Subject: Guide robot for museum galleries

Hello,

We are a start-up that writes guide software for museums. Four museums have agreed to take our first robots this season, so we need units on the gallery floor soon, and a design that we can still change after the first months. We expect to build 20 a year. The price should sit in the middle of the market.

The product is a self-driving guide robot with a portrait touchscreen, a small moving head and a charging dock. It should be about 1.5 m tall, drive at 1 m/s, work for eight hours and recharge by itself overnight. It must turn on the spot in a 900 mm aisle. Parked at its dock, it may stand out 900 mm from the wall. Robot and dock together may weigh 110 kg.

Floors are indoor stone and wood, with 1-in-12 ramps, 10 mm door sills and open stairs. Visitors press the screen with 50 N and may push the robot with 100 N at 1.1 m height; it must not fall over. The touch area must lie between 500 and 1,250 mm above the floor, for wheelchair users. The head should turn 40 degrees to each side, and look 12 degrees down and 18 up. Gaps that close as it moves must respect ISO 13854 for fingers. Nothing within reach may be live when robot and dock are apart. Staff must be able to stop it, and to push it aside even with no power.

Our software is tied to one touch monitor: 326 by 548 by 40 mm, 6 kg, with VESA 100 holes. The dock runs on 220 V from an earthed round-pin socket.

Our builder is a general prototype and small-series firm with machining, sheet metal, welding and printing. Moulders, foundries, thermoformers, painters and board assemblers are within reach.

Regards

## Design

**What the gallery asks of the chassis**

I size for a robot of 88 kg. A 1-in-12 ramp pulls it back with 88 x 9.81 x 0.083 = 72 N, and speeding up at 0.5 m/s² adds 44 N. Eight hours at an average of 120 W need 960 Wh. The hardest case is a 100 N push at 1.1 m on a body that must turn in a narrow aisle: the aisle wants a small base, the push a wide and heavy one.

**Turning in 900 mm**

Two driven wheels with casters turn on the spot without a steering drive. With the wheels 250 mm further back, the corners of the nose would sweep a radius of about 560 mm, which is too much. With the axle near the middle, the farthest point is the rear safety edge, 370 mm away, so the robot turns in 740 mm. The skirt is 533 mm wide.

**Keeping the tyres on the floor**

Six wheels on a rigid base fail at the foot of a ramp. With the front casters 167 mm up a 1-in-12 slope and the rear ones 242 mm behind the axle, the tyres would hang 8 mm in the air. So each drive wheel shares a rocker with a front caster. The rocker pivots on a 12 mm pin, 100 mm ahead of the axle. The ramp's foot asks 3.4 degrees of it and a 10 mm sill under the tyre 4.1; rubber stops allow 3.6 and 6.0. Two opposed 3.5 N/mm springs hold each rocker level.

The pivots are now the body's front feet. About 76 kg lies 151 mm behind them and holds 113 N m, or 110 N at 1.1 m height. The price is grip: the tyres carry only about 30 percent of the weight, some 260 N.

The hub motors give 2 x 6 N m / 0.085 m = 141 N rated, against 116 N plus rolling drag on the ramp. That needs a friction of about 0.5. Their spring-applied brakes hold 2 x 8 / 0.085 = 188 N.

**Weight low, frame open to change**

The base plate is 10 mm steel, 31 mm above the floor. The front and rear decks are 8 mm steel, and the 11 kg battery spans them in a steel tray. Aluminium would save mass exactly where it steadies the robot.

Above stand four 30 mm aluminium profiles on a 170 mm square, with 4 mm aluminium decks. A welded frame would be stiffer, but it needs a jig and fixes every bracket. Slot nuts let us add or move a tray after the first months.

The monitor hangs on a bent steel bracket and leans back 15.4 degrees. Its opening runs from about 610 to 1,120 mm above the floor.

**A head that children will pull**

A servo directly under the head would take every push in its own bearings and block the cables. Instead, a hollow shaft runs in two 6805 bearings, 31 mm apart. A push of 50 N on the crown, 336 mm above them, gives 17 N m, or about 570 N on the upper bearing, against a static rating near 2.6 kN.

A 2 N m servo turns the shaft through a 2:1 toothed belt, for 3.8 N m at 60 degrees a second. A second one tilts the head, which asks about 0.44 N m. Both are limited to 2.4 N m by their current, which is 33 N at the ends of the slot under the head.

**Stairs, stopping and pushing aside**

Two range sensors look down through the lidar's slit and see the floor about 580 mm ahead of the front casters. From 1 m/s, with 70 ms of delay and a friction of 0.5, the robot needs 0.07 + 1 / (2 x 1.48) = 0.41 m to stop. Down a 1-in-12 ramp only 0.66 m/s² of braking is left and the stop takes 0.83 m, more than they see, so its speed there must be cut. Floor sensors at the front corners are the last guard, and only at 0.3 m/s or less. No range sensor looks down behind the robot, and it would back over a step unseen, so the rear corners have floor sensors too. They see the floor about 60 mm beyond the rear casters' farthest reach. Backing at 0.2 m/s at most, the robot stops in 0.07 x 0.2 + 0.2² / (2 x 1.48) = 0.03 m.

The stop button, the rear safety edge or the brake pull drops a safety relay. The wheels brake electrically at once, and the spring brakes shut half a second later. A held button releases them; without power, a key-locked pull does so through two Bowden cables.

**Charging against a wall**

A wireless pad would hide the contacts, but needs coils and electronics on both sides for 292 W. I use two copper plates at the back of the robot and two bronze leaves in the dock. Plates 56 mm wide on leaves of 24 mm allow 16 mm of error to either side. The leaves carry current only while a magnet closes a reed switch and the robot presses a plunger in series with it. An ideal diode keeps the robot's own plates dead. The dock is shallow, and its wings reach past the robot's tail, so the nose stands about 790 mm from the wall.

**Making twenty a year**

Injection tools for covers this large would never pay at this volume. The covers are vacuum formed from ABS, trimmed and painted; this asks for an even wall, 4 mm on the body and 3 mm on the head and dock. The dock's housing is a flame-retardant grade. Small deep shapes, such as the camera bezel and head frame, are sintered nylon. Lights are laser cut from opal acrylic.

Plates, stays and tabs are laser cut and bent, and mostly at least as thick as their screws, so that threads go straight into them. Rockers and clevises are milled aluminium, and the round parts of the neck are turned. The base plate's dowel holes and slots are milled in one set-up, because they set the wheels' heading.

Motors, servos, casters, battery, computers, displays and sensors are bought. Of the electronics, we make only the power and input board.

**Cables**

The aluminium decks have a 110 mm square opening between the profiles, in which most of the harness climbs. Motor leads loop over to the rockers. Four head leads pass through the shaft's 18 mm bore and part at plugs below it.

**Building and servicing**

The rockers go on the base plate first, then decks, tower, electronics and neck. The battery slides in from behind, and covers and head come last. One M5 screw frees the head. The hatch gives access to the switches and the fans. Reaching the monitor means taking off hatch, rear cover, head and hood, which is slow. For the battery, the rear skirt, two stays, the contact block and a strap come off.

**Check against the brief**

- Height about 1.5 m: met; 1,520 mm with the face upright, about 1,533 with it raised.
- 900 mm aisle: 740 mm as drawn; to be worked out for the wider stance.
- 900 mm from the wall: about 790 mm as drawn; to be worked out likewise.
- 110 kg: met by estimate. The pieces come to about 98 kg, over my own budget of 89; to be weighed with the wider stance.
- 1 m/s: met to the nearest percent; 672 degrees a second on a 170 mm tyre is 0.997 m/s.
- Eight hours: to be tested. 25.6 V x 40 Ah / 120 W = 8.5 h if that average holds, with little reserve for an ageing battery. A full charge at 10 A takes a little over four hours, well within a night; docking unaided is to be tested.
- Ramp: the rocker has 0.2 degrees to spare, which rear casters set further back may use up; grip on polished stone is to be tested, and if it falls short, the tyres must carry more weight.
- 10 mm sill: the travel suffices, but it needs a run-up of about 0.3 m/s; to be tested.
- Stairs: missed down ramps at 1 m/s; otherwise to be tested, both forward and backing.
- 50 N on the screen: not yet shown; at the screen's top edge it gives 42 N m at the tower's foot, or 248 N between its front and rear profiles, but the stress in the 2 mm bracket and the middle deck is still to be calculated.
- 100 N push: missed for want of margin, and to be tested. With the casters swivelled the worst way, I estimate that it overturns at about 105 N sideways, 115 backward and 140 forward, and it may start to rock backward at 95. A rule of a fifth of its weight, 173 N, would be missed in every direction. The casters already stand as far out as they can swivel inside the skirt. So skirt, casters and rockers must grow outward, and the dock's wings make way, until every tipping line lies 0.2 x 1,100 = 220 mm from the centre of gravity with casters and lean at their worst; whether aisle, wall, ramp and weight still allow it has to be worked out.
- Touch height: met; 610 to 1,120 mm lies within 500 to 1,250.
- Head angles: met; 45 degrees to each side (40 asked), 15 down (12), 21 up (18).
- ISO 13854: missed at the dock, where the safety edge stops about 8 mm from the dock's front; that front must be set back, and the contacts shielded. At the head, fingers need 25 mm, and with both axes at their stops about 26 is left at the chin and at the ends of the slot under the head. This sets the length of the neck sleeve: 13 mm shorter, it would leave 14 mm between chin and shoulder, which slopes 20.3 degrees, and 14 + 13 x cos 20.3° = 26. A slot 3 mm shorter at each end would leave 23. The covers' trim tolerance must be checked against the 1 mm to spare.
- Nothing live when apart: met by the two switches and the diode unless the charge relay welds shut, which the dock must detect and answer by switching its charger off; the interlock is to be tested.
- Stopping, and pushing aside without power: provided, to be tested.
- Monitor and mains supply: met; 326 x 548 x 40 mm on VESA 100, and a 220 V charger with an earthed CEE 7/4 plug.
- Price: not costed; to be set against the mid-market before release.

Front and sides have no bumper and rely on lidar and ultrasonic sensors. At 1 m/s, 88 kg can hurt a child, so safety ahead is missed. The lidar must become a safety-rated scanner that brakes the wheels itself, with a field longer than the stopping distance, down ramps too; it is dearer and larger, so its room in the nose and the slit's height have to be worked out.

**Not yet steady enough for visitors**

The wider stance, a dock that suits it and spares fingers, and the scanner are not yet in the model that follows. All three hold up its release to the galleries; whether this season can still be kept has to be worked out.

design.py (build123d, millimetres) builds the pieces and their assembly, and ends with product, the parts list, where each made piece names the folder of its shop programs. Its other words: bodies: what moves as one, the first standing still; joins: how the copies of a body hold; joints: a tree, each at 0 in the pose drawn; holds_by: the pair that keeps a setting, or hand, or load; loose: taken away before the rest moves; stops: copies that meet at the end of a range; couples: gears, screws, belts and cables; rolls: how it runs on the floor; springs: their two ends; cables: drawn only; order: each copy with the way it comes from, and how far; show: about six seconds of the product at work; along: threaded on before the wire is fixed; carries: the load of its use; yearly: how many are made in a year; spec: the ratings, loads, sizes and flows of such a product; drives: what moves each axis. Part 1 of 5:

FILE: design.py
"""Museum guide robot with its charging dock. The front faces -y; the origin is on the floor between the drive wheels."""
from collections import defaultdict
from functools import cache, partial
from math import asin, atan, atan2, cos, degrees, dist, exp, floor, pi, radians, sin, tan

from build123d import *


SIDES = (1, -1)  # the robot's left (+x), then its right
WALL = 4  # formed ABS covers
BOND = 0.1  # glue line
SEAM = 1  # gap between two covers
PRINT_PLAY = 0.3  # a side, where sintered nylon fits into or over another piece
EDGE_BREAK = 0.3  # chamfer on the cut edges that a hand reaches: base plate, dock floor and dock back
CLEAR = {2.5: 2.9, 3: 3.4, 4: 4.5, 5: 5.5, 6: 6.6, 8: 9}  # ISO 273 medium
PITCH = {2.5: 0.45, 3: 0.5, 4: 0.7, 5: 0.8, 6: 1, 8: 1.25}  # ISO 261 coarse
CORE, RUN_OUT = {3: 2.5, 4: 3.3, 5: 4.2, 6: 5, 8: 6.8}, 3  # tap drills, and how many pitches they go past a thread

# Trunk: half a superellipse in plan that narrows upward, with a hip low at the back
SKIRT_Z, BELT_Z, SLIT_Z, TRUNK_TOP_Z = 35, 213, 228, 1340
HALF_WIDTH, TAPER, FULLNESS = 267, 0.059, 2.6
WIDEST_Y, WIDEST_LEAN = -300, 0.27
BACK_Y, HIP, HIP_HEIGHT = 299, 64, 138
WAIST_SEAM_Y, SLIT_END_Y, SLIT_END_ANGLE = 30, 44, 55  # the lidar slit runs on into the waist, and ends in a point
RIM_R, BROW_R, CREASE_R = 16, 55, 8
CHAMFER_X, CHAMFER_ANGLE = 196, 43
FLANGE_X, FLANGE_INSET = 178, 36  # inner edge of the flanks, under the fascia

# Skirt
SKIRT_DRAFT = 0.1
NOSE_Y, NOSE_CORNER, SIDE_CORNER_Y, SKIRT_CORNER_R = -297, (200, -275), -213, 12
SKIRT_SEAM_Y = 225
SONAR_Z, SONAR_D, SONAR_PITCH = 168, 18, 23
CLIFF_W, CLIFF_TOP_Z, CLIFF_DEPTH, CLIFF_TURN = 32, 76, 18, 28
REAR_CLIFF_Y = 305  # behind the rear casters, where their wells leave the base plate open

# Fascia: the raised panel that runs up the front and over the shoulders
FRONT_LEAN, TOP_SLOPE = 15.4, 20.3
FRONT = Plane((0, -282, SLIT_Z), (1, 0, 0), (0, -cos(radians(FRONT_LEAN)), sin(radians(FRONT_LEAN))))
TOP = Plane((0, 20, 1206), (1, 0, 0), (0, -sin(radians(TOP_SLOPE)), cos(radians(TOP_SLOPE))))
FASCIA_X, FASCIA_INSET, FASCIA_BEVEL = 190, 21, 2.5
TRIM_TILT = 12  # the slope of its front as it lies on both ends; the shoulder is trimmed so
SCREEN_V, SCREEN_OPENING, SCREEN_BEVEL = 661, (292, 532), 3  # v runs up the front from the slit
GRILLE_V, GRILLE, CLOTH = 306, (328, 130), 1
SOUND_SLOT, SOUND_PITCH, SOUND_SLOTS = (84, 8), 14, 6
BEZEL_V, LENS_PITCH, LENS_D = 969, 44, 18
BEZEL_CORNERS = [(50, -31), (94, 10), (94, 26)]
LIP_X, LIP_RISE, LIP_V, LIP_RAMP = 168, 11, 16, 25
PAD_V, PAD_LENGTH, PAD_WIDTHS, PAD_H, PAD_RAMP = 145, 205, (165, 115), 7, 17
MICROPHONE_D = 4

# Rear cover, hatch and lights, as (y, z) seen from the side
GROOVE_W, GROOVE_Z, GROOVE_Y, GROOVE_LEAN, GROOVE_R = 8, 311, -146, 12.6, 18
BAND_LOW, BAND_SLOPE, BAND_HIGH, SHOULDER_SLOPE = (60, 1157), 16, (62, 1173), 22
HATCH_LOW, HATCH_LEAN, HATCH_R = (10, 446), 7.1, 17
LIGHT_W, LIGHT_DEPTH = 12, 8
SIDE_LIGHT = ((-17, 490), (72, 1066))
LOW_LIGHT_Y, HIGH_LIGHT = 138, (116, 1117)
CHANNEL_W, CHANNEL_DEPTH, CHANNEL_R = LIGHT_W + BOND, 1, 30  # it joins the lights round the corners of the hatch
SEAL_FLANGE, SEAL_LAPS = 1.5, (10, 4)  # behind the hood and behind the rear cover

# Neck and head; the head's sizes are taken from the tilt axis, with the face upright
NECK_Y, NECK_D, NECK_GAP, TILT_Z, NOD = 160, 60, 4, 1378, 12
HEAD = Pos(0, NECK_Y, TILT_Z) * Rot(NOD, 0, 0)
HEAD_WALL = 3
FACE_Y, HEAD_SEAM_Y, HEAD_BACK_Y = -88, -58, 102
HEAD_X, HEAD_TOP, HEAD_CHIN, HEAD_WIDEST, HEAD_POLE = 134, 142, -67, 12, 32
HEAD_FULLNESS, HEAD_RIM = (2.55, 3.6), 13
WINDOW_X, WINDOW_TOP, WINDOW_CHIN = 119, 116, -46
CAMERA_TAB, CAMERA_TAB_Z, CAMERA_TAB_R = (102, 30), 112, 12
HEAD_LENSES, HEAD_LENS_D = [(30 * k, 0) for k in (-1, 0, 1)], 10
HEAD_LIGHT_Y, HEAD_LIGHT_Z, HEAD_LIGHT_W = -22, 52, 10
HEAD_LIGHT_PLAY = 0.5  # the light is bonded to its slot's lower face, and this room over it takes a thick sheet
NECK_SLOT_W, NECK_SLOT_Y, NECK_SLOT_R = NECK_D + 5, (-78, 73), 10  # at the tilt stops its ends stay 26 from the neck

# Dock
DOCK_FRONT_Y, DOCK_BACK_Y, DOCK_Z, DOCK_TOP_Z = 378, 492, 42, 548
DOCK_X, DOCK_DRAFT, DOCK_CORNER_R, DOCK_EDGE_R, DOCK_BLEND_R, DOCK_WALL = 218, 5, 45, 13, 10, 3
WING_TIP_Y, WING_TIP_X, WING_FLARE, WING_Z, WING_KNEE_Y, WING_TIP_Z = 306, (190, 227), 16.5, 196, 362, 155
VENT_Y, VENT_Z, VENT, VENT_PITCH, VENTS = 434, 270, (66, 3), 5.5, 17
BEACON_Z, BEACON_WINDOW = 498, (130, 50)
CORD_NOTCH_Y, CORD_NOTCH = 420, (12, 20)

# Cover screws, as (y, z)
SKIRT_SCREW_Z, SKIRT_SCREW_Y = 193, (-110, 148, 245, 336)
TAIL_SCREW_Z = 66  # in the middle of the back
FLANK_FIXINGS = ((-190, 249), (4, 1140))
PANEL_FIXINGS = ((126, 436), (73, 1083))
HATCH_FIXINGS = ((29, 474), (102, 1060))
WAIST_FIXINGS = ((250, 261),)
DOCK_SCREW_Y, TOWER_SCREW_Z, WING_SCREW_Z, TOE_FIXING = 474, (240, 472), (70, 155), (345, 59)
DOCK_POST_X, DOCK_POST_Z = 120, (356, 516)

# At the back
STOP_Z, START_Z, OUTLET_Z, DOCKING_SENSOR_Z = 1062, 1015, 900, 498
REAR_SONAR_Y, REAR_SONAR_Z, SONAR_CASE = 294, 198, (48, 20)
EDGE, EDGE_Y, EDGE_Z, EDGE_LEAD_D = (15, 10), 315, 178, 5  # safety edge: wide and high; where it ends; its middle
SWITCH_DROP, PULL_DROP = 360, 460  # under the stop and start buttons: main switch and release button, then brake pull and charge socket
LINER_WALL, LINER_GAP, SPLICE = 2, 0.2, (30, 20, 2)
CONTACT_BLOCK, CONTACT_Y, DOCK_CONTACT_Y = (130, 65, 45), 355, 372
# Docked 16 aside, each leaf still lies wholly on its plate; 3 degrees askew, the far one is still pressed in by 3.
CONTACT_X, CONTACT_W, CONTACT_DROP, CONTACT_ROOT, CONTACT_THREAD = 33, 56, 46, 28, 12
LEAF_W, LEAF, LEAF_CREST, LEAF_TRAVEL = 24, 0.5, (35, 39), 6
BLOCK_HOLES, CONTACT_HOLES = [(s * 57, -37) for s in SIDES], [(s * 6, -20) for s in SIDES]  # from the block's face
TERMINAL, TAIL_W = (0, -56), 14
BUFFER_X, BUFFER_Z, REED_D, REED_L, REED_GAP = 24, 9, 12, 20, 5  # all under the plates
PLUNGER_Z = 42  # between the leaves; it switches 3 before home, at half their travel


def twins(*points):
    """Each point on the left, followed by its twin on the right."""
    return [(s * x, y) for x, y in points for s in SIDES]


def square(across_x, across_y, centre=(0, 0)):
    return [(centre[0] + s * across_x / 2, centre[1] + t * across_y / 2) for t in SIDES for s in SIDES]


def circle_of(count, diameter, start):
    return [(diameter / 2 * cos(radians(start + 360 * k / count)), diameter / 2 * sin(radians(start + 360 * k / count))) for k in range(count)]


# Chassis; heights are those of the undersides
SHEET, STOUT, DECK, PLATE, CASTER_DECK, BASE = 2, 3, 4, 5, 8, 10  # whatever is tapped is as thick as its screw, or has a nut
LEAD_IN, SLIP, PRESS = 0.5, 0.05, 0.05  # chamfer, what comes off a shaft that slides in, interference in plastics
DOWEL_D, DOWEL_FIT, DOWEL_L = 5, 4.97, 24  # ISO 2338, and the reamer for its press fit
BASE_CORNER_R = 2
BASE_Z, CASTER_H, MIDDLE_Z, SHELF_Z, TOP_Z = 31, 90, 274, 453, 1108
ON_BASE, ON_CASTERS, ON_MIDDLE, ON_SHELF, ON_TOP = BASE_Z + BASE, CASTER_H + CASTER_DECK, MIDDLE_Z + DECK, SHELF_Z + DECK, TOP_Z + DECK
CHASSIS_INSET, DECK_INSET, FRONT_DECK_Y, REAR_DECK_Y, STAY_LEDGE = 30, 18, -128, 100, (174, -138)
SPACER, PILLAR = (20, CASTER_H - ON_BASE, 8, 22), (20, MIDDLE_Z - ON_CASTERS, 8, 22)  # bar, length, thread and its depth
FRONT_SPACERS, REAR_SPACERS = twins((45, -245), (78, -165), (215, -140)), twins((187, 114), (24, 296))
FRONT_PILLARS, REAR_PILLARS = twins((108, -143)), twins((112, 114), (112, 264))
FRONT_CASTERS, REAR_CASTERS = twins((154, -189)), twins((108, 220))  # as far out as they can swivel inside the skirt
CASTER_D, CASTER_W, CASTER_TRAIL, CASTER_PLATE, CASTER_HOLES, CASTER_WELL = 65, 24, 22, 60, 46, 128
BATTERY, BATTERY_Y, STRAP_W, STRAP_FOOT = (190, 360, 108), 65, 60, 30  # it slides out at the back, under the waist
STRAP_HOLES = square(40, BATTERY[1] + 40, (0, BATTERY_Y))
TAB_W, TAB_FOOT, TAB_HOLES, TAB_TIP, TAB_SETTING = 16, 45, ((-24, 0), (-36, 0)), 8, 3
STAY_W, STAY_FOOT, STAY_BEND_R, STAY_HOLES, WASHER_M6 = 30, 68, 10, ((-43, 0), (-56, 0)), (12, 6.4, 1.6)
STAY_SPLAY = 0.5  # it leans this much further out than the skirt, which so touches only its tip
NOSE_STAY_W, NOSE_FOOT, NOSE_HOLES, NOSE_SPACER = 72, 55, [(-32, s * 22) for s in SIDES], 20
LIDAR, LIDAR_Y, LIDAR_Z = (60, 50), -222, 184  # its beam lies in the middle of the slit
LIDAR_HOLES, LIDAR_RODS = square(40, 40), [*twins((48, LIDAR_Y)), (0, -160)]
STEP_X, STEP_DIP, STEP_SPLAY, STEP_SETBACK = 150, 25, 8, 80  # the step sensors look down through the lidar's slit, at the floor ahead of the tyres
STEP_SENSOR, STEP_HOLES, STEP_BRACKET_W, STEP_FOOT = (26, 16, 16), twins((18, 0)), 48, 28

# Drive wheels and their suspension
# Each swing arm is a rocker between a drive wheel and a front caster, so that the tyres keep their load on any floor.
# The pivots are the body's front feet, and so lie well ahead of the axle; two opposed springs hold each arm level.
TRACK, WHEEL_D, WHEEL_W, RIM_D, AXLE_D, AXLE_FLATS = 386, 170, 44, 136, 16, 13
HUB_SHAFT_D, BRAKE_D, BRAKE_L = 20, 70, 18
LEVER_R, LEVER_SWING, SHEATH_D, SHEATH_STOP = 65, 15, 5, 32  # the brake's hand release, and its Bowden cable
PULL_STROKE, PULL_L, PULL_CABLES = round(LEVER_R * radians(LEVER_SWING)), 44, twins((4, 0))
SWING_X, SWING_BAR, SWING_ENDS, PIVOT_Y, GUIDE_Y = 137, (30, 25), (-135, 66), -100, 48
PIVOT_Z = CASTER_H - SWING_BAR[1] / 2
AXLE_FLOOR = WHEEL_D / 2 - AXLE_FLATS / 2 - PIVOT_Z
SEAT_HOLES, SEAT_PLAY = [(0, -76), (0, -122)], 3
PIVOT_D, BUSH = 12, (14, 12, 20, 1)  # bush: outside, length, flange and its thickness
CLEVIS_GAP = SWING_BAR[0] + 2 * BUSH[3] + 0.2
CLEVIS_W, CLEVIS_H, CLEVIS_FLOOR, CLEVIS_ENDS = 50, 50, 16, (-12, 48)  # from the pivot
CLEVIS_HOLES, CLEVIS_DOWELS = [(0, 8), (0, 28)], [(0, -5), (0, 41)]
DOWEL_SLOT = (DOWEL_D + 2, DOWEL_D + SLIP)  # the front dowel places the clevis; the rear one lies in this slot, and only sets its heading
AXLE_CAP, CAP_HOLES, AXLE_SEAT = (SWING_BAR[0], 52, 12), square(16, 32), AXLE_D + 0.2
GUIDE_D, GUIDE_L, GUIDE_HOLE = 10, 90, 16
GUIDE_WASHER, REBOUND_STOP, BUMP_STOP = (30, 10.5, 2.5), (20, 9.7, 14), (20, 9.7, 22)  # rings: outside, bore, height; the stops centre the springs
WASHER_Z = ON_BASE + GUIDE_L - GUIDE_WASHER[2]
SPRING_D, SPRING_PRELOAD = 27, 18  # each gives 3.5 N/mm, and presses over the whole swing
LOWER_SPRING, UPPER_SPRING = (2, 3, CASTER_H - SWING_BAR[1] - ON_BASE), (2.2, 4.5, WASHER_Z - CASTER_H)  # wire, active coils, fitted length

# Upper frame of 30 x 30 profile with slot 8
PROFILE, CORE_D, END_THREAD, RAIL_HOLE_D = 30, CORE[8], 24, 8.4
SLOT_PLATE, DOWEL_PROUD = 28, 3
TOWER, TOWER_Y, CHIMNEY = 170, 140, 110
UPRIGHTS = square(TOWER, TOWER, (0, TOWER_Y))
TOWER_FACE = (TOWER + PROFILE) / 2
SIDE_RAIL_Z, CROSS_RAIL_Z = (SHELF_Z - PROFILE / 2, 795), 1040
SHELF_HOLES, CABLE_HOLES, CABLE_HOLE_D = square(TOWER, 80, (0, TOWER_Y)), twins((112, -10)), 56
SHELF_CABLE_HOLES, CHIMNEY_R, EDGING = twins((135, -10), (185, -70)), 12, (1.2, 4)  # edging: wall and grip
TRAY_Z, TRAY_H, TRAY_UNITS = 615, 220, (-40, 70)
TRAY_HOLES = square(TOWER, TRAY_H - 30)
SCREEN, VESA, BRACKET_H, BRACKET_PITCH = (326, 548, 40), square(100, 100), 130, 80  # VESA 100
FAN, FAN_HOLES, FAN_PITCH, FAN_PLATE_H, FAN_GUARD = (80, 25), 71.5, 84, 176, 1
FAN_PLATE_HOLES = square(TOWER, 140)
BUTTON_Z, BUTTON_RISE, BUTTON_HOLE, BUTTON_BRACKET_H = 1041, 46, 22.3, 92  # IEC 60947-5-1 panel hole
BUTTON_BRACKET_HOLES, BUTTON_BRACKET_DOWELS = square(TOWER, 66), twins((TOWER / 2, -17))
SPEAKER_X, SPEAKER_D, SPEAKER_HOLES, SPEAKER_SET = 78, 73, square(62, 62), 12
SPEAKER_BOX_W, SPEAKER_BOX_Y, SPEAKER_BOX_Z, SPEAKER_BOX_HOLES = 250, -120, 576, square(274, 50, (0, -158))
EAR, EAR_HOLE, SOCKET = 14, 8, (11, 8, 11)  # of the bought units' cases
BOARD, BOARD_CORNER_R, BOARD_Y, BOARD_LIFT = (160, 90, 1.6), 3, -30, 10
BOARD_HOLES = [*square(BOARD[0] - 10, BOARD[1] - 10), (0, 25), (0, -25)]
BOARD_PORTS = {
    **{name: (-60 + 20 * k, 37) for k, name in enumerate(("supply", "converter 12", "converter 19", "relay", "computer", "neck", "start"))},
    **{name: (-60 + 15 * k, -37) for k, name in enumerate(("right light", "low light", "high light", "head light", "left light", "lower fan", "upper fan", "inertial", "docking"))},
    "skirt": (68, 0),
    "converter 24": (-66, -22),
}

# Neck drive
NECK_PLATE_Z, NECK_SPACERS = ON_TOP + SPACER[1], twins((70, 122), (70, 196))
PAN_BEARING, TILT_BEARING, STUB_BEARING = (25, 37, 7, 28.8), (8, 16, 5, 10.6), (6, 15, 5, 8.9)  # 6805, 688 and 696: bore, outside, width, inner ring
HOUSING_Z, HOUSING_H, RETAINER_D, ABUTMENT_D = NECK_PLATE_Z + DECK, 38, 33.5, 28.5
HOUSING_HOLES = circle_of(1, 48, 90) + twins(*circle_of(1, 48, -25))  # the two front screw heads stop the pin at 50 degrees
STOP_HUB_D, DIMPLE = 32, (4.2, 0.8)
STOP_PIN_Z, COLLAR_Z, SLEEVE_Z, NECK_SCREW_Z, SHAFT_TOP_Z, YOKE_Z = 1209, 1212, 1216, 1282, 1292, 1338
SLEEVE = (NECK_D, 44, YOKE_Z - SLEEVE_Z, LEAD_IN)  # rings: outside, bore, length, chamfer
HOUSING = (NECK_D, PAN_BEARING[1], HOUSING_H, LEAD_IN)  # 37 H7
OUTER_SPACER = (PAN_BEARING[1] - 0.2, 33, HOUSING_H - 2 * PAN_BEARING[2], 0.3)
INNER_SPACER, PULLEY_SPACER = ((ABUTMENT_D, PAN_BEARING[0] + 0.1, length, 0.3) for length in (OUTER_SPACER[2], 18))
SLEEVE_WAY, SLEEVE_DEPTH = 22, SHAFT_TOP_Z + 1 - SLEEVE_Z
SHAFT_D, SHAFT_BORE, COLLAR_D, SHAFT_THREAD = SLEEVE[1] - SLIP, 18, 50, 12
PULLEY_H, PULLEY_HUB, LOCKNUT_H = 20, 8, 7
PULLEY_Z = HOUSING_Z - PULLEY_SPACER[2] - PULLEY_H
SHAFT_Z = PULLEY_Z - LOCKNUT_H - 3
BELT_PITCH, BELT_W, PULLEY_TEETH, BELT_CENTRES, STUB_D = 3, 9, (60, 30), 69, 8  # HTD 276-3M-9
STUB_FIT, PILOT_L, ADAPTER_COLLAR = STUB_D - 0.02, 2, 12
BRIDGE_DROP, BRIDGE, BRIDGE_POSTS, BELT_SETTING, WASHER_M4 = 35, (74, 28), twins((28, BELT_CENTRES)), 3, (12, 4.3, 1.6)
BRIDGE_Z, STUB_BEARING_Z = (NECK_PLATE_Z - BRIDGE_DROP - height for height in (CASTER_DECK, STUB_BEARING[2]))
BRIDGE_SEAT, BRIDGE_SLOT = STUB_BEARING[2] + 0.2, 5.8
SERVO, SERVO_NOSE, HORN_D, HORN_H = (33.5, 58.5, 44), 13.75, 26, 6
SERVO_HOLES, HORN_HOLES = square(27, 22, (0, 29)), circle_of(4, 20, 45)
YOKE_X, YOKE_W, YOKE_HOLES, YOKE_THREAD = 27, 40, circle_of(4, 32, 45), 10
ARM_T, IDLER_SEAT = 6, TILT_BEARING[1] + 0.34
ARM_X = YOKE_X + HORN_H + ARM_T / 2
TILT_RANGE, TILT_OVERRUN = (-3, 33), 2  # the controller's limits, and how far past them the head is stopped
TILT_LUG, TILT_LUG_Z = 10, 24  # two square lugs of the head frame meet the yoke's front edge, this far under and over the axis
DISPLAY, DISPLAY_Z, DISPLAY_HOLES, HEAD_FRAME_TOP = (165, 100, 7), 24, square(150, 86), 88

# Dock frame
DOCK_FEET, DOCK_POST = twins((215, 331), (227, 452)), (12, DOCK_BACK_Y - DECK - DOCK_FRONT_Y - DOCK_WALL, 4, 10)
DOCK_HEEL = (0, 472)  # a fifth foot, behind the centre of gravity
BACK_PLATE_HOLES, STAND_HOLES = twins((50, 472), (150, 472)), twins((88, 404))
WALL_HOLES = twins((160, 440), (200, 110))  # for 6 mm screws into the wall, driven with the housing off
CLINCH_HOLE, LUG_T = 6.4, 0.8
CORD_D, CORD_X, CLIP_REACH, EARTH_SCREW, PLUG = 7, -184, 12, (-150, 150), (-385, 470)
# The cord is clamped to the back plate and leaves through the floor, out of the housing's way; a throat lets it in from the back edge.
CORD_CLIP, CORD_HOLE, CORD_GROMMET = (CORD_X + CLIP_REACH, 80), (CORD_X, DOCK_BACK_Y - DECK - CORD_D / 2 - 1), (11, 15, 1.5)  # grommet: groove, flange and its thickness


# ---------------------------------------------------------------- the outer form


def girth(z, inset=0):
    """Half width, y of the widest line, and depth behind it, of the trunk at a height."""
    rise = z - BELT_Z
    widest = WIDEST_Y + WIDEST_LEAN * rise
    return HALF_WIDTH - TAPER * rise - inset, widest, BACK_Y + HIP * exp(-((rise / HIP_HEIGHT) ** 2)) - widest - inset


def superellipse(turn, fullness):
    """The point of a unit superellipse in the direction of an angle in radians."""
    r = (abs(cos(turn)) ** fullness + abs(sin(turn)) ** fullness) ** (-1 / fullness)
    return r * cos(turn), r * sin(turn)


def side_x(y, z, inset=0):
    """Half the width of the trunk, or of the skirt under it."""
    half, widest, depth = girth(max(z, BELT_Z), inset + SKIRT_DRAFT * max(BELT_Z - z, 0))
    return half * (1 - ((y - widest) / depth) ** FULLNESS) ** (1 / FULLNESS)


def round_back(z, inset, from_y=None, count=25):
    """Points round the back of the trunk, from the left side to the right."""
    half, widest, depth = girth(z, inset)
    start = 0 if from_y is None else atan2((from_y - widest) / depth, side_x(from_y, z, inset) / half)
    units = [superellipse(start + (pi - 2 * start) * k / (count - 1), FULLNESS) for k in range(count)]
    return [(half * u, widest + depth * v) for u, v in units]


def curve(points, closed=False):
    """A spline with even knots, so that the sections of a loft match."""
    return Edge.make_spline([Vector(p) for p in points], periodic=closed, parameters=list(range(len(points) + closed)))


def horseshoe(points, front=()):
    """Arcs through an odd number of points, closed by straight edges over the front corners (left ones, from the side inward)."""
    with BuildSketch() as outline:
        with BuildLine():
            for k in range(0, len(points) - 1, 2):
                ThreePointArc(*points[k : k + 3])
            Polyline(points[0], *front, *[(-x, y) for x, y in reversed(front)], points[-1])
        make_face()
    return outline.sketch


def rounded(corners, radii):
    """A polygon with a radius at each corner; 0 leaves it sharp."""
    with BuildSketch() as outline:
        with BuildLine():
            Polyline(*corners, close=True)
        make_face()
        for corner, radius in zip(corners, radii):
            if radius:
                fillet(outline.vertices().sort_by_distance(corner)[0], radius)
    return outline.sketch


def prism(sketch, plane, low, high):
    """A sketch drawn on a plane and extruded between two heights over it."""
    with BuildPart() as solid:
        extrude(plane.offset(low) * sketch, high - low, dir=plane.z_dir)
    return solid.part


def sloping(point, angle):
    """The plane through (y, z) that rises toward the back."""
    return Plane((0, *point), (1, 0, 0), (0, -sin(radians(angle)), cos(radians(angle))))


SHOULDER, NAPE = sloping(BAND_HIGH, SHOULDER_SLOPE), sloping(HIGH_LIGHT, BAND_SLOPE)


def across(plane):
    """The plane at which a piece that runs round the back begins."""
    return Plane(plane.origin, plane.x_dir, plane.y_dir)


def along(point, slope, y):
    return y, point[1] + (y - point[0]) * tan(radians(slope))


def crossing(foot, lean, point, slope):
    """Where a line that leans back from its foot meets one that slopes up through a point."""
    rise = (along(point, slope, foot[0])[1] - foot[1]) / (1 - tan(radians(lean)) * tan(radians(slope)))
    return foot[0] + rise * tan(radians(lean)), foot[1] + rise


@cache
def trunk(inset):
    with BuildPart() as body:
        for z in range(BELT_Z - 89, TRUNK_TOP_Z + 1, 38):
            points = round_back(z, inset)
            with BuildSketch(Plane.XY.offset(z)):
                with BuildLine():
                    add(curve(points))
                    Line(points[-1], points[0])
                make_face()
        loft()
    return body.part


def slopes(inset, half_width=400):
    """All that lies behind the sloping front and under the shoulder."""
    front, top = FRONT.offset(-inset), TOP.offset(-inset)
    foot, tail = front.from_local_coords((0, -130)), top.from_local_coords((0, 420))
    brow = crossing((foot.Y, foot.Z), FRONT_LEAN, (tail.Y, tail.Z), TOP_SLOPE)
    profile = rounded([(foot.Y, foot.Z), (tail.Y, foot.Z - 300), (tail.Y, tail.Z), brow], (0, 0, 0, BROW_R - inset))
    return prism(profile, Plane.YZ, -half_width, half_width)


@cache
def torso(inset):
    """The trunk under the fascia, with its rounded rim and its two long chamfers."""
    with BuildPart() as body:
        add(trunk(inset))
        add(slopes(WALL + BOND + inset), mode=Mode.INTERSECT)
        back = body.faces().sort_by(SortBy.AREA)[-1]
        fillet(back.edges().filter_by(lambda edge: edge.center().Z > SLIT_Z), RIM_R - inset)
        for side in SIDES:
            facing = FRONT.z_dir * cos(radians(CHAMFER_ANGLE)) + Vector(side * sin(radians(CHAMFER_ANGLE)), 0, 0)
            facet = Plane(FRONT.from_local_coords((side * CHAMFER_X, 0, -WALL - BOND)), z_dir=facing)
            split(bisect_by=facet.offset(-inset), keep=Keep.BOTTOM)
        facets = body.faces().filter_by(GeomType.PLANE).filter_by(lambda face: abs(face.normal_at().X) > 0.5)
        fillet(facets.edges().filter_by(lambda edge: edge.center().Z > SLIT_Z), CREASE_R - inset)
    return body.part


@cache
def fascia_form(inset, half_width=FASCIA_X + 10):
    """Front and shoulder, with the lip over the lidar slit and the pad round the neck."""
    with BuildPart() as body:
        add(slopes(inset, half_width))
        crest = LIP_V - inset * tan(atan(LIP_RISE / LIP_RAMP) / 2)
        for v, sunk in ((-20, 0), (crest, 0), (crest + 1.1 * LIP_RAMP, 1.1 * LIP_RISE)):
            with BuildSketch(Plane(FRONT.from_local_coords((0, v, -inset - sunk)), (1, 0, 0), -FRONT.y_dir)):
                with BuildLine():
                    ThreePointArc((-LIP_X, -1), (0, LIP_RISE), (LIP_X, -1))
                    Line((LIP_X, -1), (-LIP_X, -1))
                make_face()
        loft(ruled=True)
        mitre = inset * tan(atan(PAD_H / PAD_RAMP) / 2)
        for height, drawn_in in ((-0.2, mitre), (PAD_H, PAD_RAMP + mitre)):
            wide, narrow, long = PAD_WIDTHS[0] / 2 - drawn_in, PAD_WIDTHS[1] / 2 - drawn_in, PAD_LENGTH / 2 - drawn_in
            with BuildSketch(TOP.offset(height - inset)):
                add(rounded([(wide, PAD_V - long), (narrow, PAD_V + long), (-narrow, PAD_V + long), (-wide, PAD_V - long)], [r - drawn_in for r in (32, 52, 52, 32)]))
        loft(ruled=True)
    return body.part.translate(FRONT.y_dir * 2 * BOND)  # room for the glue on the shoulder


def nose_corners(inset):
    """The two ends of the skirt's left chamfer."""
    arc_end = 2 * atan((NOSE_CORNER[1] - NOSE_Y) / NOSE_CORNER[0])
    facet = radians(CHAMFER_ANGLE)
    middle, reach = (facet + arc_end) / 2, inset / cos((facet - arc_end) / 2)
    y = SIDE_CORNER_Y + inset * tan((pi / 2 - facet) / 2)
    return (NOSE_CORNER[0] - reach * sin(middle), NOSE_CORNER[1] + reach * cos(middle)), (side_x(y, BELT_Z, inset), y)


@cache
def skirt_form(inset):
    with BuildPart() as body:
        for z in (SKIRT_Z - 8 - inset, BELT_Z + 8 + inset):
            drawn_in = inset + SKIRT_DRAFT * (BELT_Z - z)
            (x, y), corner = nose_corners(drawn_in)
            points = round_back(BELT_Z, drawn_in, corner[1])
            with BuildSketch(Plane.XY.offset(z)) as plan:
                with BuildLine():
                    add(curve(points))
                    Line(points[-1], (-x, y))
                    ThreePointArc((-x, y), (0, NOSE_Y + drawn_in), (x, y))
                    Line((x, y), points[0])
                make_face()
                fillet(plan.vertices(), SKIRT_CORNER_R - inset)
        loft(ruled=True)
    return body.part


def head_section(y, half, top, chin, widest, fullness):
    points = []
    for k in range(32):
        turn = 2 * pi * k / 32 - pi / 2
        above = sin(turn) > 0
        u, v = superellipse(turn, fullness[0] if above else fullness[1])
        points.append((half * u, y, widest + v * (top - widest if above else widest - chin)))
    return Face(Wire([curve(points, closed=True)]))


@cache
def skull(inset):
    """The head behind its seam, run on a little past it."""
    sections = []
    for angle in range(0, 89, 8):
        full, deep = superellipse(radians(angle), 2.15)
        full *= 1 - 0.03 * deep  # draft
        widest = HEAD_POLE + (HEAD_WIDEST - HEAD_POLE) * full
        top, chin = (HEAD_POLE + (z - HEAD_POLE) * full for z in (HEAD_TOP - inset, HEAD_CHIN + inset))
        start = HEAD_SEAM_Y - 4
        sections.append(head_section(start + (HEAD_BACK_Y - inset - start) * deep, (HEAD_X - inset) * full, top, chin, widest, [n + (2.2 - n) * deep for n in HEAD_FULLNESS]))
    with BuildPart() as body:
        loft(sections)
    return body.part


@cache
def visor(inset):
    """The head in front of its seam, run on a little past it."""
    sections = []
    for angle in range(0, 85, 12):
        drawn_in = HEAD_RIM - (HEAD_RIM - inset) * cos(radians(angle))
        start = HEAD_SEAM_Y + 4
        y = start + (FACE_Y + inset - start) * sin(radians(angle)) / sin(radians(84))
        sections.append(head_section(y, HEAD_X - drawn_in, HEAD_TOP - drawn_in, HEAD_CHIN + drawn_in, HEAD_WIDEST, HEAD_FULLNESS))
    with BuildPart() as body:
        loft(sections)
    return body.part


def tower_x(y):
    return DOCK_X - (DOCK_BACK_Y - y) * tan(radians(DOCK_DRAFT))


def wing_x(y):
    return WING_TIP_X[1] + (y - WING_TIP_Y) * tan(radians(WING_FLARE))


@cache
def dock_form(inset):
    """The dock's tower and its two wings, run on past the back and the lower edge."""
    back, low, draft = DOCK_BACK_Y + 12, DOCK_Z - 20, tan(radians(DOCK_DRAFT))

    def block(plan, profile):
        with BuildPart() as part:
            with BuildSketch():
                add(rounded(plan, ()))
                if inset:
                    offset(amount=-inset, kind=Kind.INTERSECTION)
            extrude(amount=DOCK_TOP_Z + 10, dir=(0, 0, 1))
            with BuildSketch(Plane.YZ):
                add(rounded(profile, ()))
                if inset:
                    offset(amount=-inset, kind=Kind.INTERSECTION)
            extrude(amount=400, both=True, mode=Mode.INTERSECT)
        return part.part

    def showing(edge):
        return edge.center().Y < DOCK_BACK_Y and edge.center().Z > DOCK_Z

    fall = (back - DOCK_FRONT_Y) * draft
    with BuildPart() as tower:
        plan = [(s * tower_x(y), y) for s, y in ((1, DOCK_FRONT_Y), (1, back), (-1, back), (-1, DOCK_FRONT_Y))]
        add(block(plan, [(DOCK_FRONT_Y, low - 10), (back, low - 10 - fall), (back, DOCK_TOP_Z), (DOCK_FRONT_Y, DOCK_TOP_Z - fall)]))
        fillet(tower.faces().sort_by(Axis.Z)[-1].edges().filter_by(lambda edge: abs(edge.center().X) > 1), DOCK_CORNER_R - inset)
        fillet(tower.faces().sort_by(Axis.Y)[0].edges().filter_by(showing), DOCK_EDGE_R - inset)
    with BuildPart() as wing:
        plan = [(WING_TIP_X[0], WING_TIP_Y), (WING_TIP_X[1], WING_TIP_Y), (wing_x(back), back), (WING_TIP_X[0] - (back - WING_TIP_Y) * draft, back)]
        add(block(plan, [(WING_TIP_Y, low), (back, low - 16), (back, WING_Z), (WING_KNEE_Y, WING_Z - 8), (WING_TIP_Y, WING_TIP_Z)]))
        fillet(wing.edges().filter_by(showing), DOCK_EDGE_R - inset)
    with BuildPart() as body:
        add(tower.part)
        add([wing.part, wing.part.mirror(Plane.YZ)])
        fillet(body.edges(Select.NEW).filter_by(showing), DOCK_BLEND_R + inset)
    return body.part


# ---------------------------------------------------------------- trim lines of the covers

FAR = 420  # beyond every cover


def groove_outline(grown, top=BAND_LOW, slope=BAND_SLOPE):
    """Seen from the side: what the black groove encloses, grown from the groove's middle."""
    foot = (GROOVE_Y - grown / cos(radians(GROOVE_LEAN)) - grown * tan(radians(GROOVE_LEAN)), GROOVE_Z - grown)
    corners = [foot, (FAR, foot[1]), along(top, slope, FAR), crossing(foot, GROOVE_LEAN, top, slope)]
    return rounded(corners, (GROOVE_R + grown, 0, 0, GROOVE_R + grown))


def flank_opening():
    return groove_outline(GROOVE_W / 2, BAND_HIGH, SHOULDER_SLOPE)


def hatch_outline(grown=0):
    foot, top = (HATCH_LOW[0] - grown, HATCH_LOW[1] - grown), (HIGH_LIGHT[0], HIGH_LIGHT[1] - SEAM + grown)
    corners = [foot, (FAR + 5, foot[1]), along(top, BAND_SLOPE, FAR + 5), crossing(foot, HATCH_LEAN, top, BAND_SLOPE)]
    return rounded(corners, (HATCH_R + grown, 0, 0, HATCH_R + grown))


def side_light_outline(grown=0):
    low, high = map(Vector, SIDE_LIGHT)
    with BuildSketch() as outline:
        SlotCenterPoint((low + high) / 2, high, LIGHT_W + 2 * grown)
    return outline.sketch


LOW_LIGHT_Z = HATCH_LOW[1] - SEAM - LIGHT_W
LOW_BAND = sloping((LOW_LIGHT_Y, LOW_LIGHT_Z), 0)


def channel_lines():
    """Seen from the side: the middle of the channel, from each end of the side light to the light that runs round the back."""
    low, high = SIDE_LIGHT
    lean, lines = degrees(atan2(high[0] - low[0], high[1] - low[1])), []
    for start, plane, slope in ((low, LOW_BAND, 0), (high, NAPE, BAND_SLOPE)):
        end = tuple(plane.offset(LIGHT_W / 2).origin)[1:]
        with BuildLine() as middle:
            FilletPolyline(start, crossing(low, lean, end, slope), end, radius=CHANNEL_R)
        lines.append(middle.wire())
    return lines


def shoulder_plan(half_width, inset, view):
    """An outline on the shoulder, as seen from a view: straight along the sides, then round the back."""
    points = [view.to_local_coords(Vector(x, *along((TOP.origin.Y, TOP.origin.Z), TOP_SLOPE, y))) for x, y in [(half_width, 15), *round_back(1250, inset, 75, 11)]]
    return horseshoe([(p.X, p.Y) for p in points[1:]], [(half_width, points[0].Y), (half_width, -FAR)])


def bezel_outline(grown=0):
    with BuildSketch() as outline:
        with Locations((0, BEZEL_V)):
            add(rounded(BEZEL_CORNERS + [(-x, v) for x, v in reversed(BEZEL_CORNERS)], [6] * 6))
        if grown:
            offset(amount=grown)
    return outline.sketch


def camera_tab_outline(grown=0):
    with BuildSketch() as outline:
        with Locations((0, CAMERA_TAB_Z)):
            RectangleRounded(CAMERA_TAB[0] + 2 * grown, CAMERA_TAB[1] + 2 * grown, CAMERA_TAB_R + grown)
    return outline.sketch


def window_outline(grown=0):
    """The face: an arch on a flat chin."""
    with BuildSketch() as outline:
        with BuildLine():
            chin = Line((0, WINDOW_CHIN), (WINDOW_X - 30, WINDOW_CHIN))
            jaw = JernArc(chin @ 1, (1, 0), 30, 90)
            cheek = TangentArc(jaw @ 1, (WINDOW_X - 8, 45), tangent=jaw % 1)
            temple = TangentArc(cheek @ 1, (48, WINDOW_TOP - 8), tangent=cheek % 1)
            TangentArc((0, WINDOW_TOP), temple @ 1, tangent=(1, 0))
            mirror(about=Plane.YZ)
        make_face()
        if grown:
            offset(amount=grown)
    return outline.sketch


# ---------------------------------------------------------------- covers

SINK_D, SUNK = 9.8, 0.4  # countersink for ISO 10642 M4, and how far the head lies under the face


def facing(point, normal):
    """A place on a cover: z is the normal, x is level."""
    return Plane(point, Vector(0, 0, 1).cross(Vector(normal)), normal)


def both(plane):
    """A place on the left and its twin on the right."""
    return [facing((s * plane.origin.X, plane.origin.Y, plane.origin.Z), (s * plane.z_dir.X, plane.z_dir.Y, plane.z_dir.Z)) for s in SIDES]


def on_side(y, z):
    """The two places on the outside of the trunk or skirt at (y, z)."""
    normal = (1, side_x(y - 0.5, z, WALL) - side_x(y + 0.5, z, WALL), side_x(y, z - 0.5, WALL) - side_x(y, z + 0.5, WALL))
    return both(facing((side_x(y, z, WALL), y, z), normal).offset(WALL))


def on_nose(z):
    return facing((0, NOSE_Y + WALL + SKIRT_DRAFT * (BELT_Z - z), z), (0, -1, -SKIRT_DRAFT)).offset(WALL)


def on_tail(z):
    return facing((0, BACK_Y + HIP - WALL - SKIRT_DRAFT * (BELT_Z - z), z), (0, 1, -SKIRT_DRAFT)).offset(WALL)


def on_corners(z):
    inner, outer = map(Vector, nose_corners(SKIRT_DRAFT * (BELT_Z - z)))
    run = (outer - inner).normalized()
    return both(facing((inner + outer) / 2 + Vector(0, 0, z), (run.Y, -run.X, -SKIRT_DRAFT)))


def on_skull(start, way):
    hits = skull(0).faces().sort_by(SortBy.AREA)[-1].find_intersection_points(Axis(start, way))
    point, normal = max(hits, key=lambda hit: hit[0].dot(Vector(way)))
    return both(facing(point, normal))


def on_dock(half_width, flare, y, z):
    return both(facing((half_width(y), y, z), (cos(radians(flare)), -sin(radians(flare)), 0)))


STAY_SCREWS = [spot for y in SKIRT_SCREW_Y for spot in on_side(y, SKIRT_SCREW_Z)]
FRONT_SKIRT_SCREWS, REAR_SKIRT_SCREWS = [on_nose(SKIRT_SCREW_Z), *STAY_SCREWS[:4]], [on_tail(TAIL_SCREW_Z), *STAY_SCREWS[4:]]
FLANK_SCREWS, PANEL_SCREWS, HATCH_SCREWS, WAIST_SCREWS = ([spot for place in places for spot in on_side(*place)] for places in (FLANK_FIXINGS, PANEL_FIXINGS, HATCH_FIXINGS, WAIST_FIXINGS))
HEAD_SCREWS = on_skull((ARM_X + 7, 41, 10), (0, 1, -0.9)) + on_skull((62, -38, -30), (0.1, 0, -1))
TOWER_SCREWS = [spot for z in TOWER_SCREW_Z for spot in on_dock(tower_x, DOCK_DRAFT, DOCK_SCREW_Y, z)]
WING_SCREWS = [spot for z in WING_SCREW_Z for spot in on_dock(wing_x, WING_FLARE, DOCK_SCREW_Y, z)]
TOE_SCREWS = on_dock(wing_x, WING_FLARE, *TOE_FIXING)
DOCK_FACE_SCREWS = [spot for z in DOCK_POST_Z for spot in both(facing((DOCK_POST_X, DOCK_FRONT_Y, z), (0, -1, 0)))]
SONARS = [on_nose(SONAR_Z), *on_corners(SONAR_Z)]
REAR_SONARS, EDGE_LEAD = [on_tail(REAR_SONAR_Z), *on_side(REAR_SONAR_Y, REAR_SONAR_Z)], on_tail(EDGE_Z)
CLIFFS = both(facing((*nose_corners(SKIRT_DRAFT * (BELT_Z - CLIFF_TOP_Z))[0], CLIFF_TOP_Z), (sin(radians(CLIFF_TURN)), -cos(radians(CLIFF_TURN)), 0)))


def countersinks(spots):
    """The room that countersunk M4 screws take out of a cover."""
    with BuildPart() as cutter:
        with BuildSketch(Plane.XZ):
            Polygon((0, -7), (CLEAR[4] / 2, -7), (CLEAR[4] / 2, (CLEAR[4] - SINK_D) / 2), (SINK_D / 2 + 1, 1), (0, 1), align=None)
        revolve(axis=Axis.Z)
    return [spot.location * cutter.part for spot in spots]


def beyond(y, low, high, radius=0):
    """Seen from the side: a band from y to past the back (or, for a slit, from past the front to y)."""
    return rounded([(y[0], low), (y[1], low), (y[1], high), (y[0], high)], [radius] * 4)


@cache
def shell(outer=0, inner=WALL):
    with BuildPart() as wall:
        add(trunk(outer))
        split(bisect_by=Plane.XY.offset(BELT_Z))
        split(bisect_by=TOP, keep=Keep.BOTTOM)
        split(bisect_by=FRONT.offset(-WALL), keep=Keep.BOTTOM)
        add(trunk(inner), mode=Mode.SUBTRACT)
    return wall.part


def fascia_windows():
    with BuildSketch() as windows:
        with Locations((0, SCREEN_V)):
            RectangleRounded(*SCREEN_OPENING, 3.5)
        add(bezel_outline(PRINT_PLAY))
        with Locations(*[(s * SPEAKER_X, GRILLE_V) for s in SIDES]), GridLocations(0, SOUND_PITCH, 1, SOUND_SLOTS):
            SlotOverall(*SOUND_SLOT)
    return windows.sketch


def grille_outline(grown=0):
    with BuildSketch() as outline:
        with Locations((0, GRILLE_V)):
            SlotOverall(GRILLE[0] + 2 * grown, GRILLE[1] + 2 * grown)
    return outline.sketch


FASCIA_LYING = sloping((FRONT.origin.Y, SLIT_Z), 90 - FRONT_LEAN - TRIM_TILT)


def fascia_plan():
    """Seen from above as it lies: the outline on the shoulder, and the hole round the neck."""
    neck = FASCIA_LYING.to_local_coords(TOP.offset(PAD_H - WALL / 2).intersect(Axis((0, NECK_Y, 0), (0, 0, 1))))
    with BuildSketch() as plan:
        add(shoulder_plan(FASCIA_X, FASCIA_INSET, FASCIA_LYING))
        with Locations((0, neck.Y)):
            Ellipse(NECK_D / 2 + NECK_GAP, NECK_D / 2 * TOP.z_dir.dot(FASCIA_LYING.z_dir) / cos(radians(TOP_SLOPE)) + NECK_GAP, mode=Mode.SUBTRACT)
    return plan.sketch


def make_fascia():
    with BuildPart() as part:
        add(fascia_form(0))
        split(bisect_by=Plane(FRONT.origin, z_dir=FRONT.y_dir))
        add(prism(fascia_plan(), FASCIA_LYING, -FAR, FAR), mode=Mode.INTERSECT)
        add(fascia_form(WALL), mode=Mode.SUBTRACT)
        add(prism(fascia_windows(), FRONT, -25, 5), mode=Mode.SUBTRACT)
        add(prism(grille_outline(0.3), FRONT, -CLOTH - BOND, 5), mode=Mode.SUBTRACT)
        for grown in (0, SCREEN_BEVEL + 1):
            with BuildSketch(FRONT.offset(grown - SCREEN_BEVEL)), Locations((0, SCREEN_V)):
                RectangleRounded(SCREEN_OPENING[0] + 2 * grown, SCREEN_OPENING[1] + 2 * grown, 3.5 + grown)
        loft(ruled=True, mode=Mode.SUBTRACT)
        with BuildSketch(across(FRONT)), Locations(*twins((FASCIA_X, 0))):
            RegularPolygon(FASCIA_BEVEL, 4)
        extrude(amount=TRUNK_TOP_Z, mode=Mode.SUBTRACT)
        with Locations(TOP):
            Hole(MICROPHONE_D / 2, 2 * WALL)
    return part.part


@cache
def make_left_flank():
    with BuildPart() as part:
        add(torso(0))
        split(bisect_by=Plane.YZ.offset(FLANGE_X))
        split(bisect_by=Plane.XY.offset(SLIT_Z))
        split(bisect_by=across(SHOULDER).offset(-BOND), keep=Keep.BOTTOM)  # bonded seam
        add(torso(WALL), mode=Mode.SUBTRACT)
        add(prism(flank_opening(), Plane.YZ, -FAR, FAR), mode=Mode.SUBTRACT)
        add(prism(beyond((WAIST_SEAM_Y - SEAM / 2, FAR), 0, GROOVE_Z), Plane.YZ, -FAR, FAR), mode=Mode.SUBTRACT)
        add(countersinks(FLANK_SCREWS[::2]), mode=Mode.SUBTRACT)
    return part.part


def make_shoulder():
    with BuildPart() as part:
        add(torso(0))
        split(bisect_by=SHOULDER)
        split(bisect_by=across(SHOULDER))
        add(torso(WALL), mode=Mode.SUBTRACT)
        add(prism(shoulder_plan(FLANGE_X, FLANGE_INSET, SHOULDER), SHOULDER, 15, 80), mode=Mode.SUBTRACT)
    return part.part


def mirrored(piece):
    with BuildPart() as part:
        mirror(piece, about=Plane.YZ)
    return part.part


def make_right_flank():
    return mirrored(make_left_flank())

def make_waist():
    slit_end = [(0, BELT_Z), (SLIT_END_Y - (SLIT_Z - BELT_Z) / tan(radians(SLIT_END_ANGLE)), BELT_Z), (SLIT_END_Y, SLIT_Z), (0, SLIT_Z)]
    with BuildPart() as part:
        add(shell())
        add(prism(beyond((WAIST_SEAM_Y, FAR), BELT_Z + SEAM, GROOVE_Z - GROOVE_W / 2), Plane.YZ, -FAR, FAR), mode=Mode.INTERSECT)
        add(prism(rounded(slit_end, ()), Plane.YZ, -FAR, FAR), mode=Mode.SUBTRACT)
        add(countersinks(WAIST_SCREWS), mode=Mode.SUBTRACT)
    return part.part


@cache
def light_channel():
    with BuildSketch() as outline:
        for line in channel_lines():
            SlotArc(line, CHANNEL_W)
    with BuildPart() as cutter:
        add(prism(outline.sketch, Plane.YZ, -FAR, FAR))
        add(trunk(CHANNEL_DEPTH), mode=Mode.SUBTRACT)
        split(bisect_by=across(LOW_BAND), keep=Keep.BOTTOM)
    return cutter.part


def make_apron():
    """The rear cover under the hatch; the lower light lies in a step of its edge."""
    with BuildPart() as part:
        add(shell())
        add(prism(beyond((WAIST_SEAM_Y, FAR), GROOVE_Z + GROOVE_W / 2, HATCH_LOW[1] - SEAM), Plane.YZ, -FAR, FAR), mode=Mode.INTERSECT)
        add(prism(beyond((LOW_LIGHT_Y - 0.3, FAR), LOW_LIGHT_Z - BOND, HATCH_LOW[1]), Plane.YZ, -FAR, FAR), mode=Mode.SUBTRACT)
        add(light_channel(), mode=Mode.SUBTRACT)
        add(countersinks(PANEL_SCREWS[:2]), mode=Mode.SUBTRACT)
    return part.part


def make_nape():
    """The rear cover between the upper light and the black band."""
    with BuildPart() as part:
        add(shell())
        split(bisect_by=NAPE.offset(LIGHT_W + BOND))
        split(bisect_by=sloping(BAND_LOW, BAND_SLOPE), keep=Keep.BOTTOM)
        split(bisect_by=across(NAPE))  # bonded seam
    return part.part


@cache
def trimmed_panel():
    """The rear cover between the black groove and the hatch, on the left."""
    with BuildSketch() as outline:
        add(groove_outline(-GROOVE_W / 2))
        add([hatch_outline(SEAM), side_light_outline(BOND)], mode=Mode.SUBTRACT)
        add(beyond((WAIST_SEAM_Y - BOND, 2 * FAR), 0, HATCH_LOW[1] + HATCH_R), mode=Mode.SUBTRACT)
        with Locations(Pos(HIGH_LIGHT) * Rot(0, 0, BAND_SLOPE) * Pos(-BOND, -5)):
            Rectangle(FAR, 100, align=Align.MIN, mode=Mode.SUBTRACT)
    with BuildPart() as part:
        add(shell())
        add(prism(outline.sketch, Plane.YZ, 0, FAR), mode=Mode.INTERSECT)
    return part.part


@cache
def make_left_panel():
    with BuildPart() as part:
        add(trimmed_panel())
        add(light_channel(), mode=Mode.SUBTRACT)
        add(countersinks(PANEL_SCREWS[2:3]), mode=Mode.SUBTRACT)
    return part.part


def make_right_panel():
    return mirrored(make_left_panel())


def hatch_windows():
    """Seen from behind: stop and start buttons, main switch, release button, brake pull, charge socket, docking sensor and air outlet."""
    with BuildSketch() as windows:
        for z, d in ((STOP_Z, 44), (START_Z, 27), (STOP_Z - SWITCH_DROP, 27), (START_Z - SWITCH_DROP, 27), (STOP_Z - PULL_DROP, 40), (START_Z - PULL_DROP, 27), (DOCKING_SENSOR_Z, 16)):
            with Locations((0, z)):
                Circle(d / 2)
        with Locations((0, OUTLET_Z)), GridLocations(0, 16, 1, 8):
            SlotOverall(130, 7)
    return windows.sketch


def make_hatch():
    with BuildPart() as part:
        add(shell())
        add(prism(hatch_outline(), Plane.YZ, -FAR, FAR), mode=Mode.INTERSECT)
        add(prism(hatch_windows(), Plane.XZ, -FAR, 0), mode=Mode.SUBTRACT)
        add(countersinks(HATCH_SCREWS), mode=Mode.SUBTRACT)
    return part.part


LINER = sloping(BAND_HIGH, BAND_SLOPE + 2).offset(-28)


def make_shoulder_liner():
    """The black band under the shoulder: it backs the gap over the rear cover, which slides onto it."""
    with BuildPart() as part:
        add(shell(WALL + LINER_GAP, WALL + LINER_GAP + LINER_WALL))
        with Locations(LINER):
            Box(2 * FAR, FAR, 51, align=(Align.CENTER, Align.MIN, Align.MIN), mode=Mode.INTERSECT)
    return part.part


@cache
def groove_trim():
    """EPDM T-section from the roll: its stem fills the groove, and its flange is stuck behind hood and waist and backs the rear cover's edge."""
    with BuildSketch() as flange:
        offset(flank_opening(), SEAL_LAPS[0])
        add(groove_outline(-GROOVE_W / 2 - SEAL_LAPS[1], (BAND_LOW[0], BAND_LOW[1] - SEAL_LAPS[1])), mode=Mode.SUBTRACT)
        with Locations(Pos(BAND_HIGH) * Rot(0, 0, BAND_SLOPE) * Pos(-2, -80)):
            Rectangle(2 * FAR, 300, align=Align.MIN, mode=Mode.SUBTRACT)
    with BuildSketch() as beside:
        add(beyond((-FAR, FAR), SLIT_Z, BAND_HIGH[1] + 30))
        add(flank_opening(), mode=Mode.SUBTRACT)
        add(groove_outline(-GROOVE_W / 2))
    with BuildPart() as covers:
        add(prism(beside.sketch, Plane.YZ, -FAR, FAR))
        add(trunk(WALL + BOND), mode=Mode.SUBTRACT)
    with BuildPart() as trim:
        add(shell(1, WALL + BOND + SEAL_FLANGE))
        add(prism(flange.sketch, Plane.YZ, -FAR, FAR), mode=Mode.INTERSECT)
        add(covers.part, mode=Mode.SUBTRACT)
    return trim.part


def make_groove_seal():
    with BuildPart() as part:
        add(groove_trim())
        add(prism(beyond((WAIST_SEAM_Y, FAR), 0, LOW_LIGHT_Z), Plane.YZ, -FAR, FAR), mode=Mode.INTERSECT)
    return part.part


@cache
def make_left_groove_seal():
    with BuildPart() as part:
        add(groove_trim())
        split(bisect_by=Plane.YZ)
        add(prism(beyond((WAIST_SEAM_Y - SEAM / 2, FAR), 0, LOW_LIGHT_Z), Plane.YZ, -FAR, FAR), mode=Mode.SUBTRACT)
    return part.part


def make_right_groove_seal():
    return mirrored(make_left_groove_seal())


def cliff_notch(grown=0):
    half = CLIFF_W / 2 + grown
    return rounded([(-half, -60), (half, -60), (half, grown), (-half, grown)], ())


def skirt(front, back):
    with BuildPart() as part:
        add(skirt_form(0))
        add(prism(beyond((front, back), SKIRT_Z, BELT_Z), Plane.YZ, -FAR, FAR), mode=Mode.INTERSECT)
        add(skirt_form(WALL), mode=Mode.SUBTRACT)
    return part.part


def make_front_skirt():
    with BuildPart() as part:
        add(skirt(-FAR, SKIRT_SEAM_Y))
        add(countersinks(FRONT_SKIRT_SCREWS), mode=Mode.SUBTRACT)
        with Locations(*SONARS), GridLocations(SONAR_PITCH, 0, 2, 1):
            Hole(SONAR_D / 2, 2 * WALL)
        add([prism(cliff_notch(BOND), corner, -30, 10) for corner in CLIFFS], mode=Mode.SUBTRACT)
    return part.part


def contact_window():
    return beyond((-CONTACT_BLOCK[0] / 2 - 3, CONTACT_BLOCK[0] / 2 + 3), ON_CASTERS - 3, ON_CASTERS + CONTACT_BLOCK[1] + SHEET + 2, 4)


def make_rear_skirt():
    with BuildPart() as part:
        add(skirt(SKIRT_SEAM_Y + SEAM, FAR))
        add(countersinks(REAR_SKIRT_SCREWS), mode=Mode.SUBTRACT)
        add([prism(cliff_notch(BOND), corner, -30, 10) for corner in REAR_CLIFFS], mode=Mode.SUBTRACT)
        add(prism(contact_window(), Plane.XZ, -FAR, 0), mode=Mode.SUBTRACT)
        with Locations(*REAR_SONARS), GridLocations(SONAR_PITCH, 0, 2, 1):
            Hole(SONAR_D / 2, 2 * WALL)
        with Locations(EDGE_LEAD):
            Hole(EDGE_LEAD_D / 2, 2 * WALL)
    return part.part


def make_safety_edge():
    """A rubber switching strip, stuck round the back of the skirt: it stands 6 behind the hip, and so is touched first."""
    wide, high = EDGE
    with BuildPart() as part:
        add(skirt_form(-high))
        add(prism(beyond((SKIRT_SEAM_Y, FAR), EDGE_Z - wide / 2, EDGE_Z + wide / 2), Plane.YZ, -FAR, FAR), mode=Mode.INTERSECT)
        fillet(part.edges().filter_by(lambda edge: edge.center().Y > EDGE_Y), high / 2)
        add(skirt_form(-BOND), mode=Mode.SUBTRACT)
        for side, end in zip(SIDES, on_side(EDGE_Y, EDGE_Z)):
            split(bisect_by=Plane(end.origin, z_dir=end.x_dir * side))
    return part.part


def face_opening():
    with BuildSketch() as opening:
        add(window_outline(0.3))
        add(camera_tab_outline(0.3))
    return opening.sketch


def make_head_front():
    with BuildPart() as part:
        add(visor(0))
        split(bisect_by=Plane.XZ.offset(-HEAD_SEAM_Y))
        add(visor(HEAD_WALL), mode=Mode.SUBTRACT)
        add(prism(face_opening(), Plane.XZ, 0, FAR), mode=Mode.SUBTRACT)
        add(prism(neck_slot(), Plane.XY, -FAR, 0), mode=Mode.SUBTRACT)
    return part.part


def neck_slot():
    """Seen from below: the slot in which the head nods over the neck."""
    return beyond((-NECK_SLOT_W / 2, NECK_SLOT_W / 2), *NECK_SLOT_Y, NECK_SLOT_R)


def head_light_slot():
    return beyond((HEAD_LIGHT_Y - 3.5, FAR), HEAD_LIGHT_Z - HEAD_LIGHT_W / 2 - BOND, HEAD_LIGHT_Z + HEAD_LIGHT_W / 2 + HEAD_LIGHT_PLAY, 3.5)


def make_head_back():
    with BuildPart() as part:
        add(skull(0))
        split(bisect_by=Plane.XZ.offset(-HEAD_SEAM_Y - 0.4), keep=Keep.BOTTOM)
        add(skull(HEAD_WALL), mode=Mode.SUBTRACT)
        add(prism(neck_slot(), Plane.XY, -FAR, 0), mode=Mode.SUBTRACT)
        add(prism(head_light_slot(), Plane.YZ, -FAR, FAR), mode=Mode.SUBTRACT)
        add(countersinks(HEAD_SCREWS), mode=Mode.SUBTRACT)
    return part.part


def beacon_outline(grown=0):
    with BuildSketch() as outline:
        with Locations((0, BEACON_Z)):
            RectangleRounded(BEACON_WINDOW[0] + 2 * grown, BEACON_WINDOW[1] + 2 * grown, 3.5 + grown)
    return outline.sketch


def dock_vents():
    with BuildSketch() as slots:
        with Locations((VENT_Y, VENT_Z)), GridLocations(0, VENT_PITCH, 1, VENTS):
            SlotOverall(*VENT)
    return slots.sketch


def cord_notch():
    """In the lower edge of each wing; both stay empty, as the cord leaves through the floor."""
    with BuildSketch() as notch:
        with Locations((CORD_NOTCH_Y, DOCK_Z)):
            SlotOverall(2 * CORD_NOTCH[1], CORD_NOTCH[0], rotation=90)
    return notch.sketch


def make_dock_housing():
    with BuildPart() as part:
        add(dock_form(0))
        add(prism(beyond((0, DOCK_BACK_Y), DOCK_Z + SEAM / 2, DOCK_TOP_Z + 10), Plane.YZ, -FAR, FAR), mode=Mode.INTERSECT)
        add(dock_form(DOCK_WALL), mode=Mode.SUBTRACT)
        add([prism(cut, Plane.YZ, -FAR, FAR) for cut in (dock_vents(), cord_notch())], mode=Mode.SUBTRACT)
        add([prism(cut, Plane.XZ, -FAR, 0) for cut in (beacon_outline(BOND), contact_window())], mode=Mode.SUBTRACT)
        add(countersinks(TOWER_SCREWS + WING_SCREWS + TOE_SCREWS + DOCK_FACE_SCREWS), mode=Mode.SUBTRACT)
    return part.part


# ---------------------------------------------------------------- features that many pieces share

LOW = (Align.CENTER, Align.CENTER, Align.MIN)
HIGH = (Align.CENTER, Align.CENTER, Align.MAX)


def drill(places, d, depth=FAR):
    with Locations(*places):
        Hole(d / 2, depth)


def tap(places, d, depth):
    drill(places, CORE[d], depth + RUN_OUT * PITCH[d])
    drill(places, d, depth)


def boss(d, low, high, places=((0, 0),), mode=Mode.ADD):
    with Locations(*places), Locations((0, 0, low)):
        Cylinder(d / 2, high - low, align=LOW, mode=mode)


def block(width, depth, low, high, places=((0, 0),), mode=Mode.ADD):
    with Locations(*places), Locations((0, 0, low)):
        Box(width, depth, high - low, align=LOW, mode=mode)


def rims(part, *circles):
    """The edges round the z axis with these (diameter, height)."""
    return [edge for edge in part.edges().filter_by(GeomType.CIRCLE) if any(abs(2 * edge.radius - d) + (edge.arc_center - Vector(0, 0, z)).length < 0.01 for d, z in circles)]
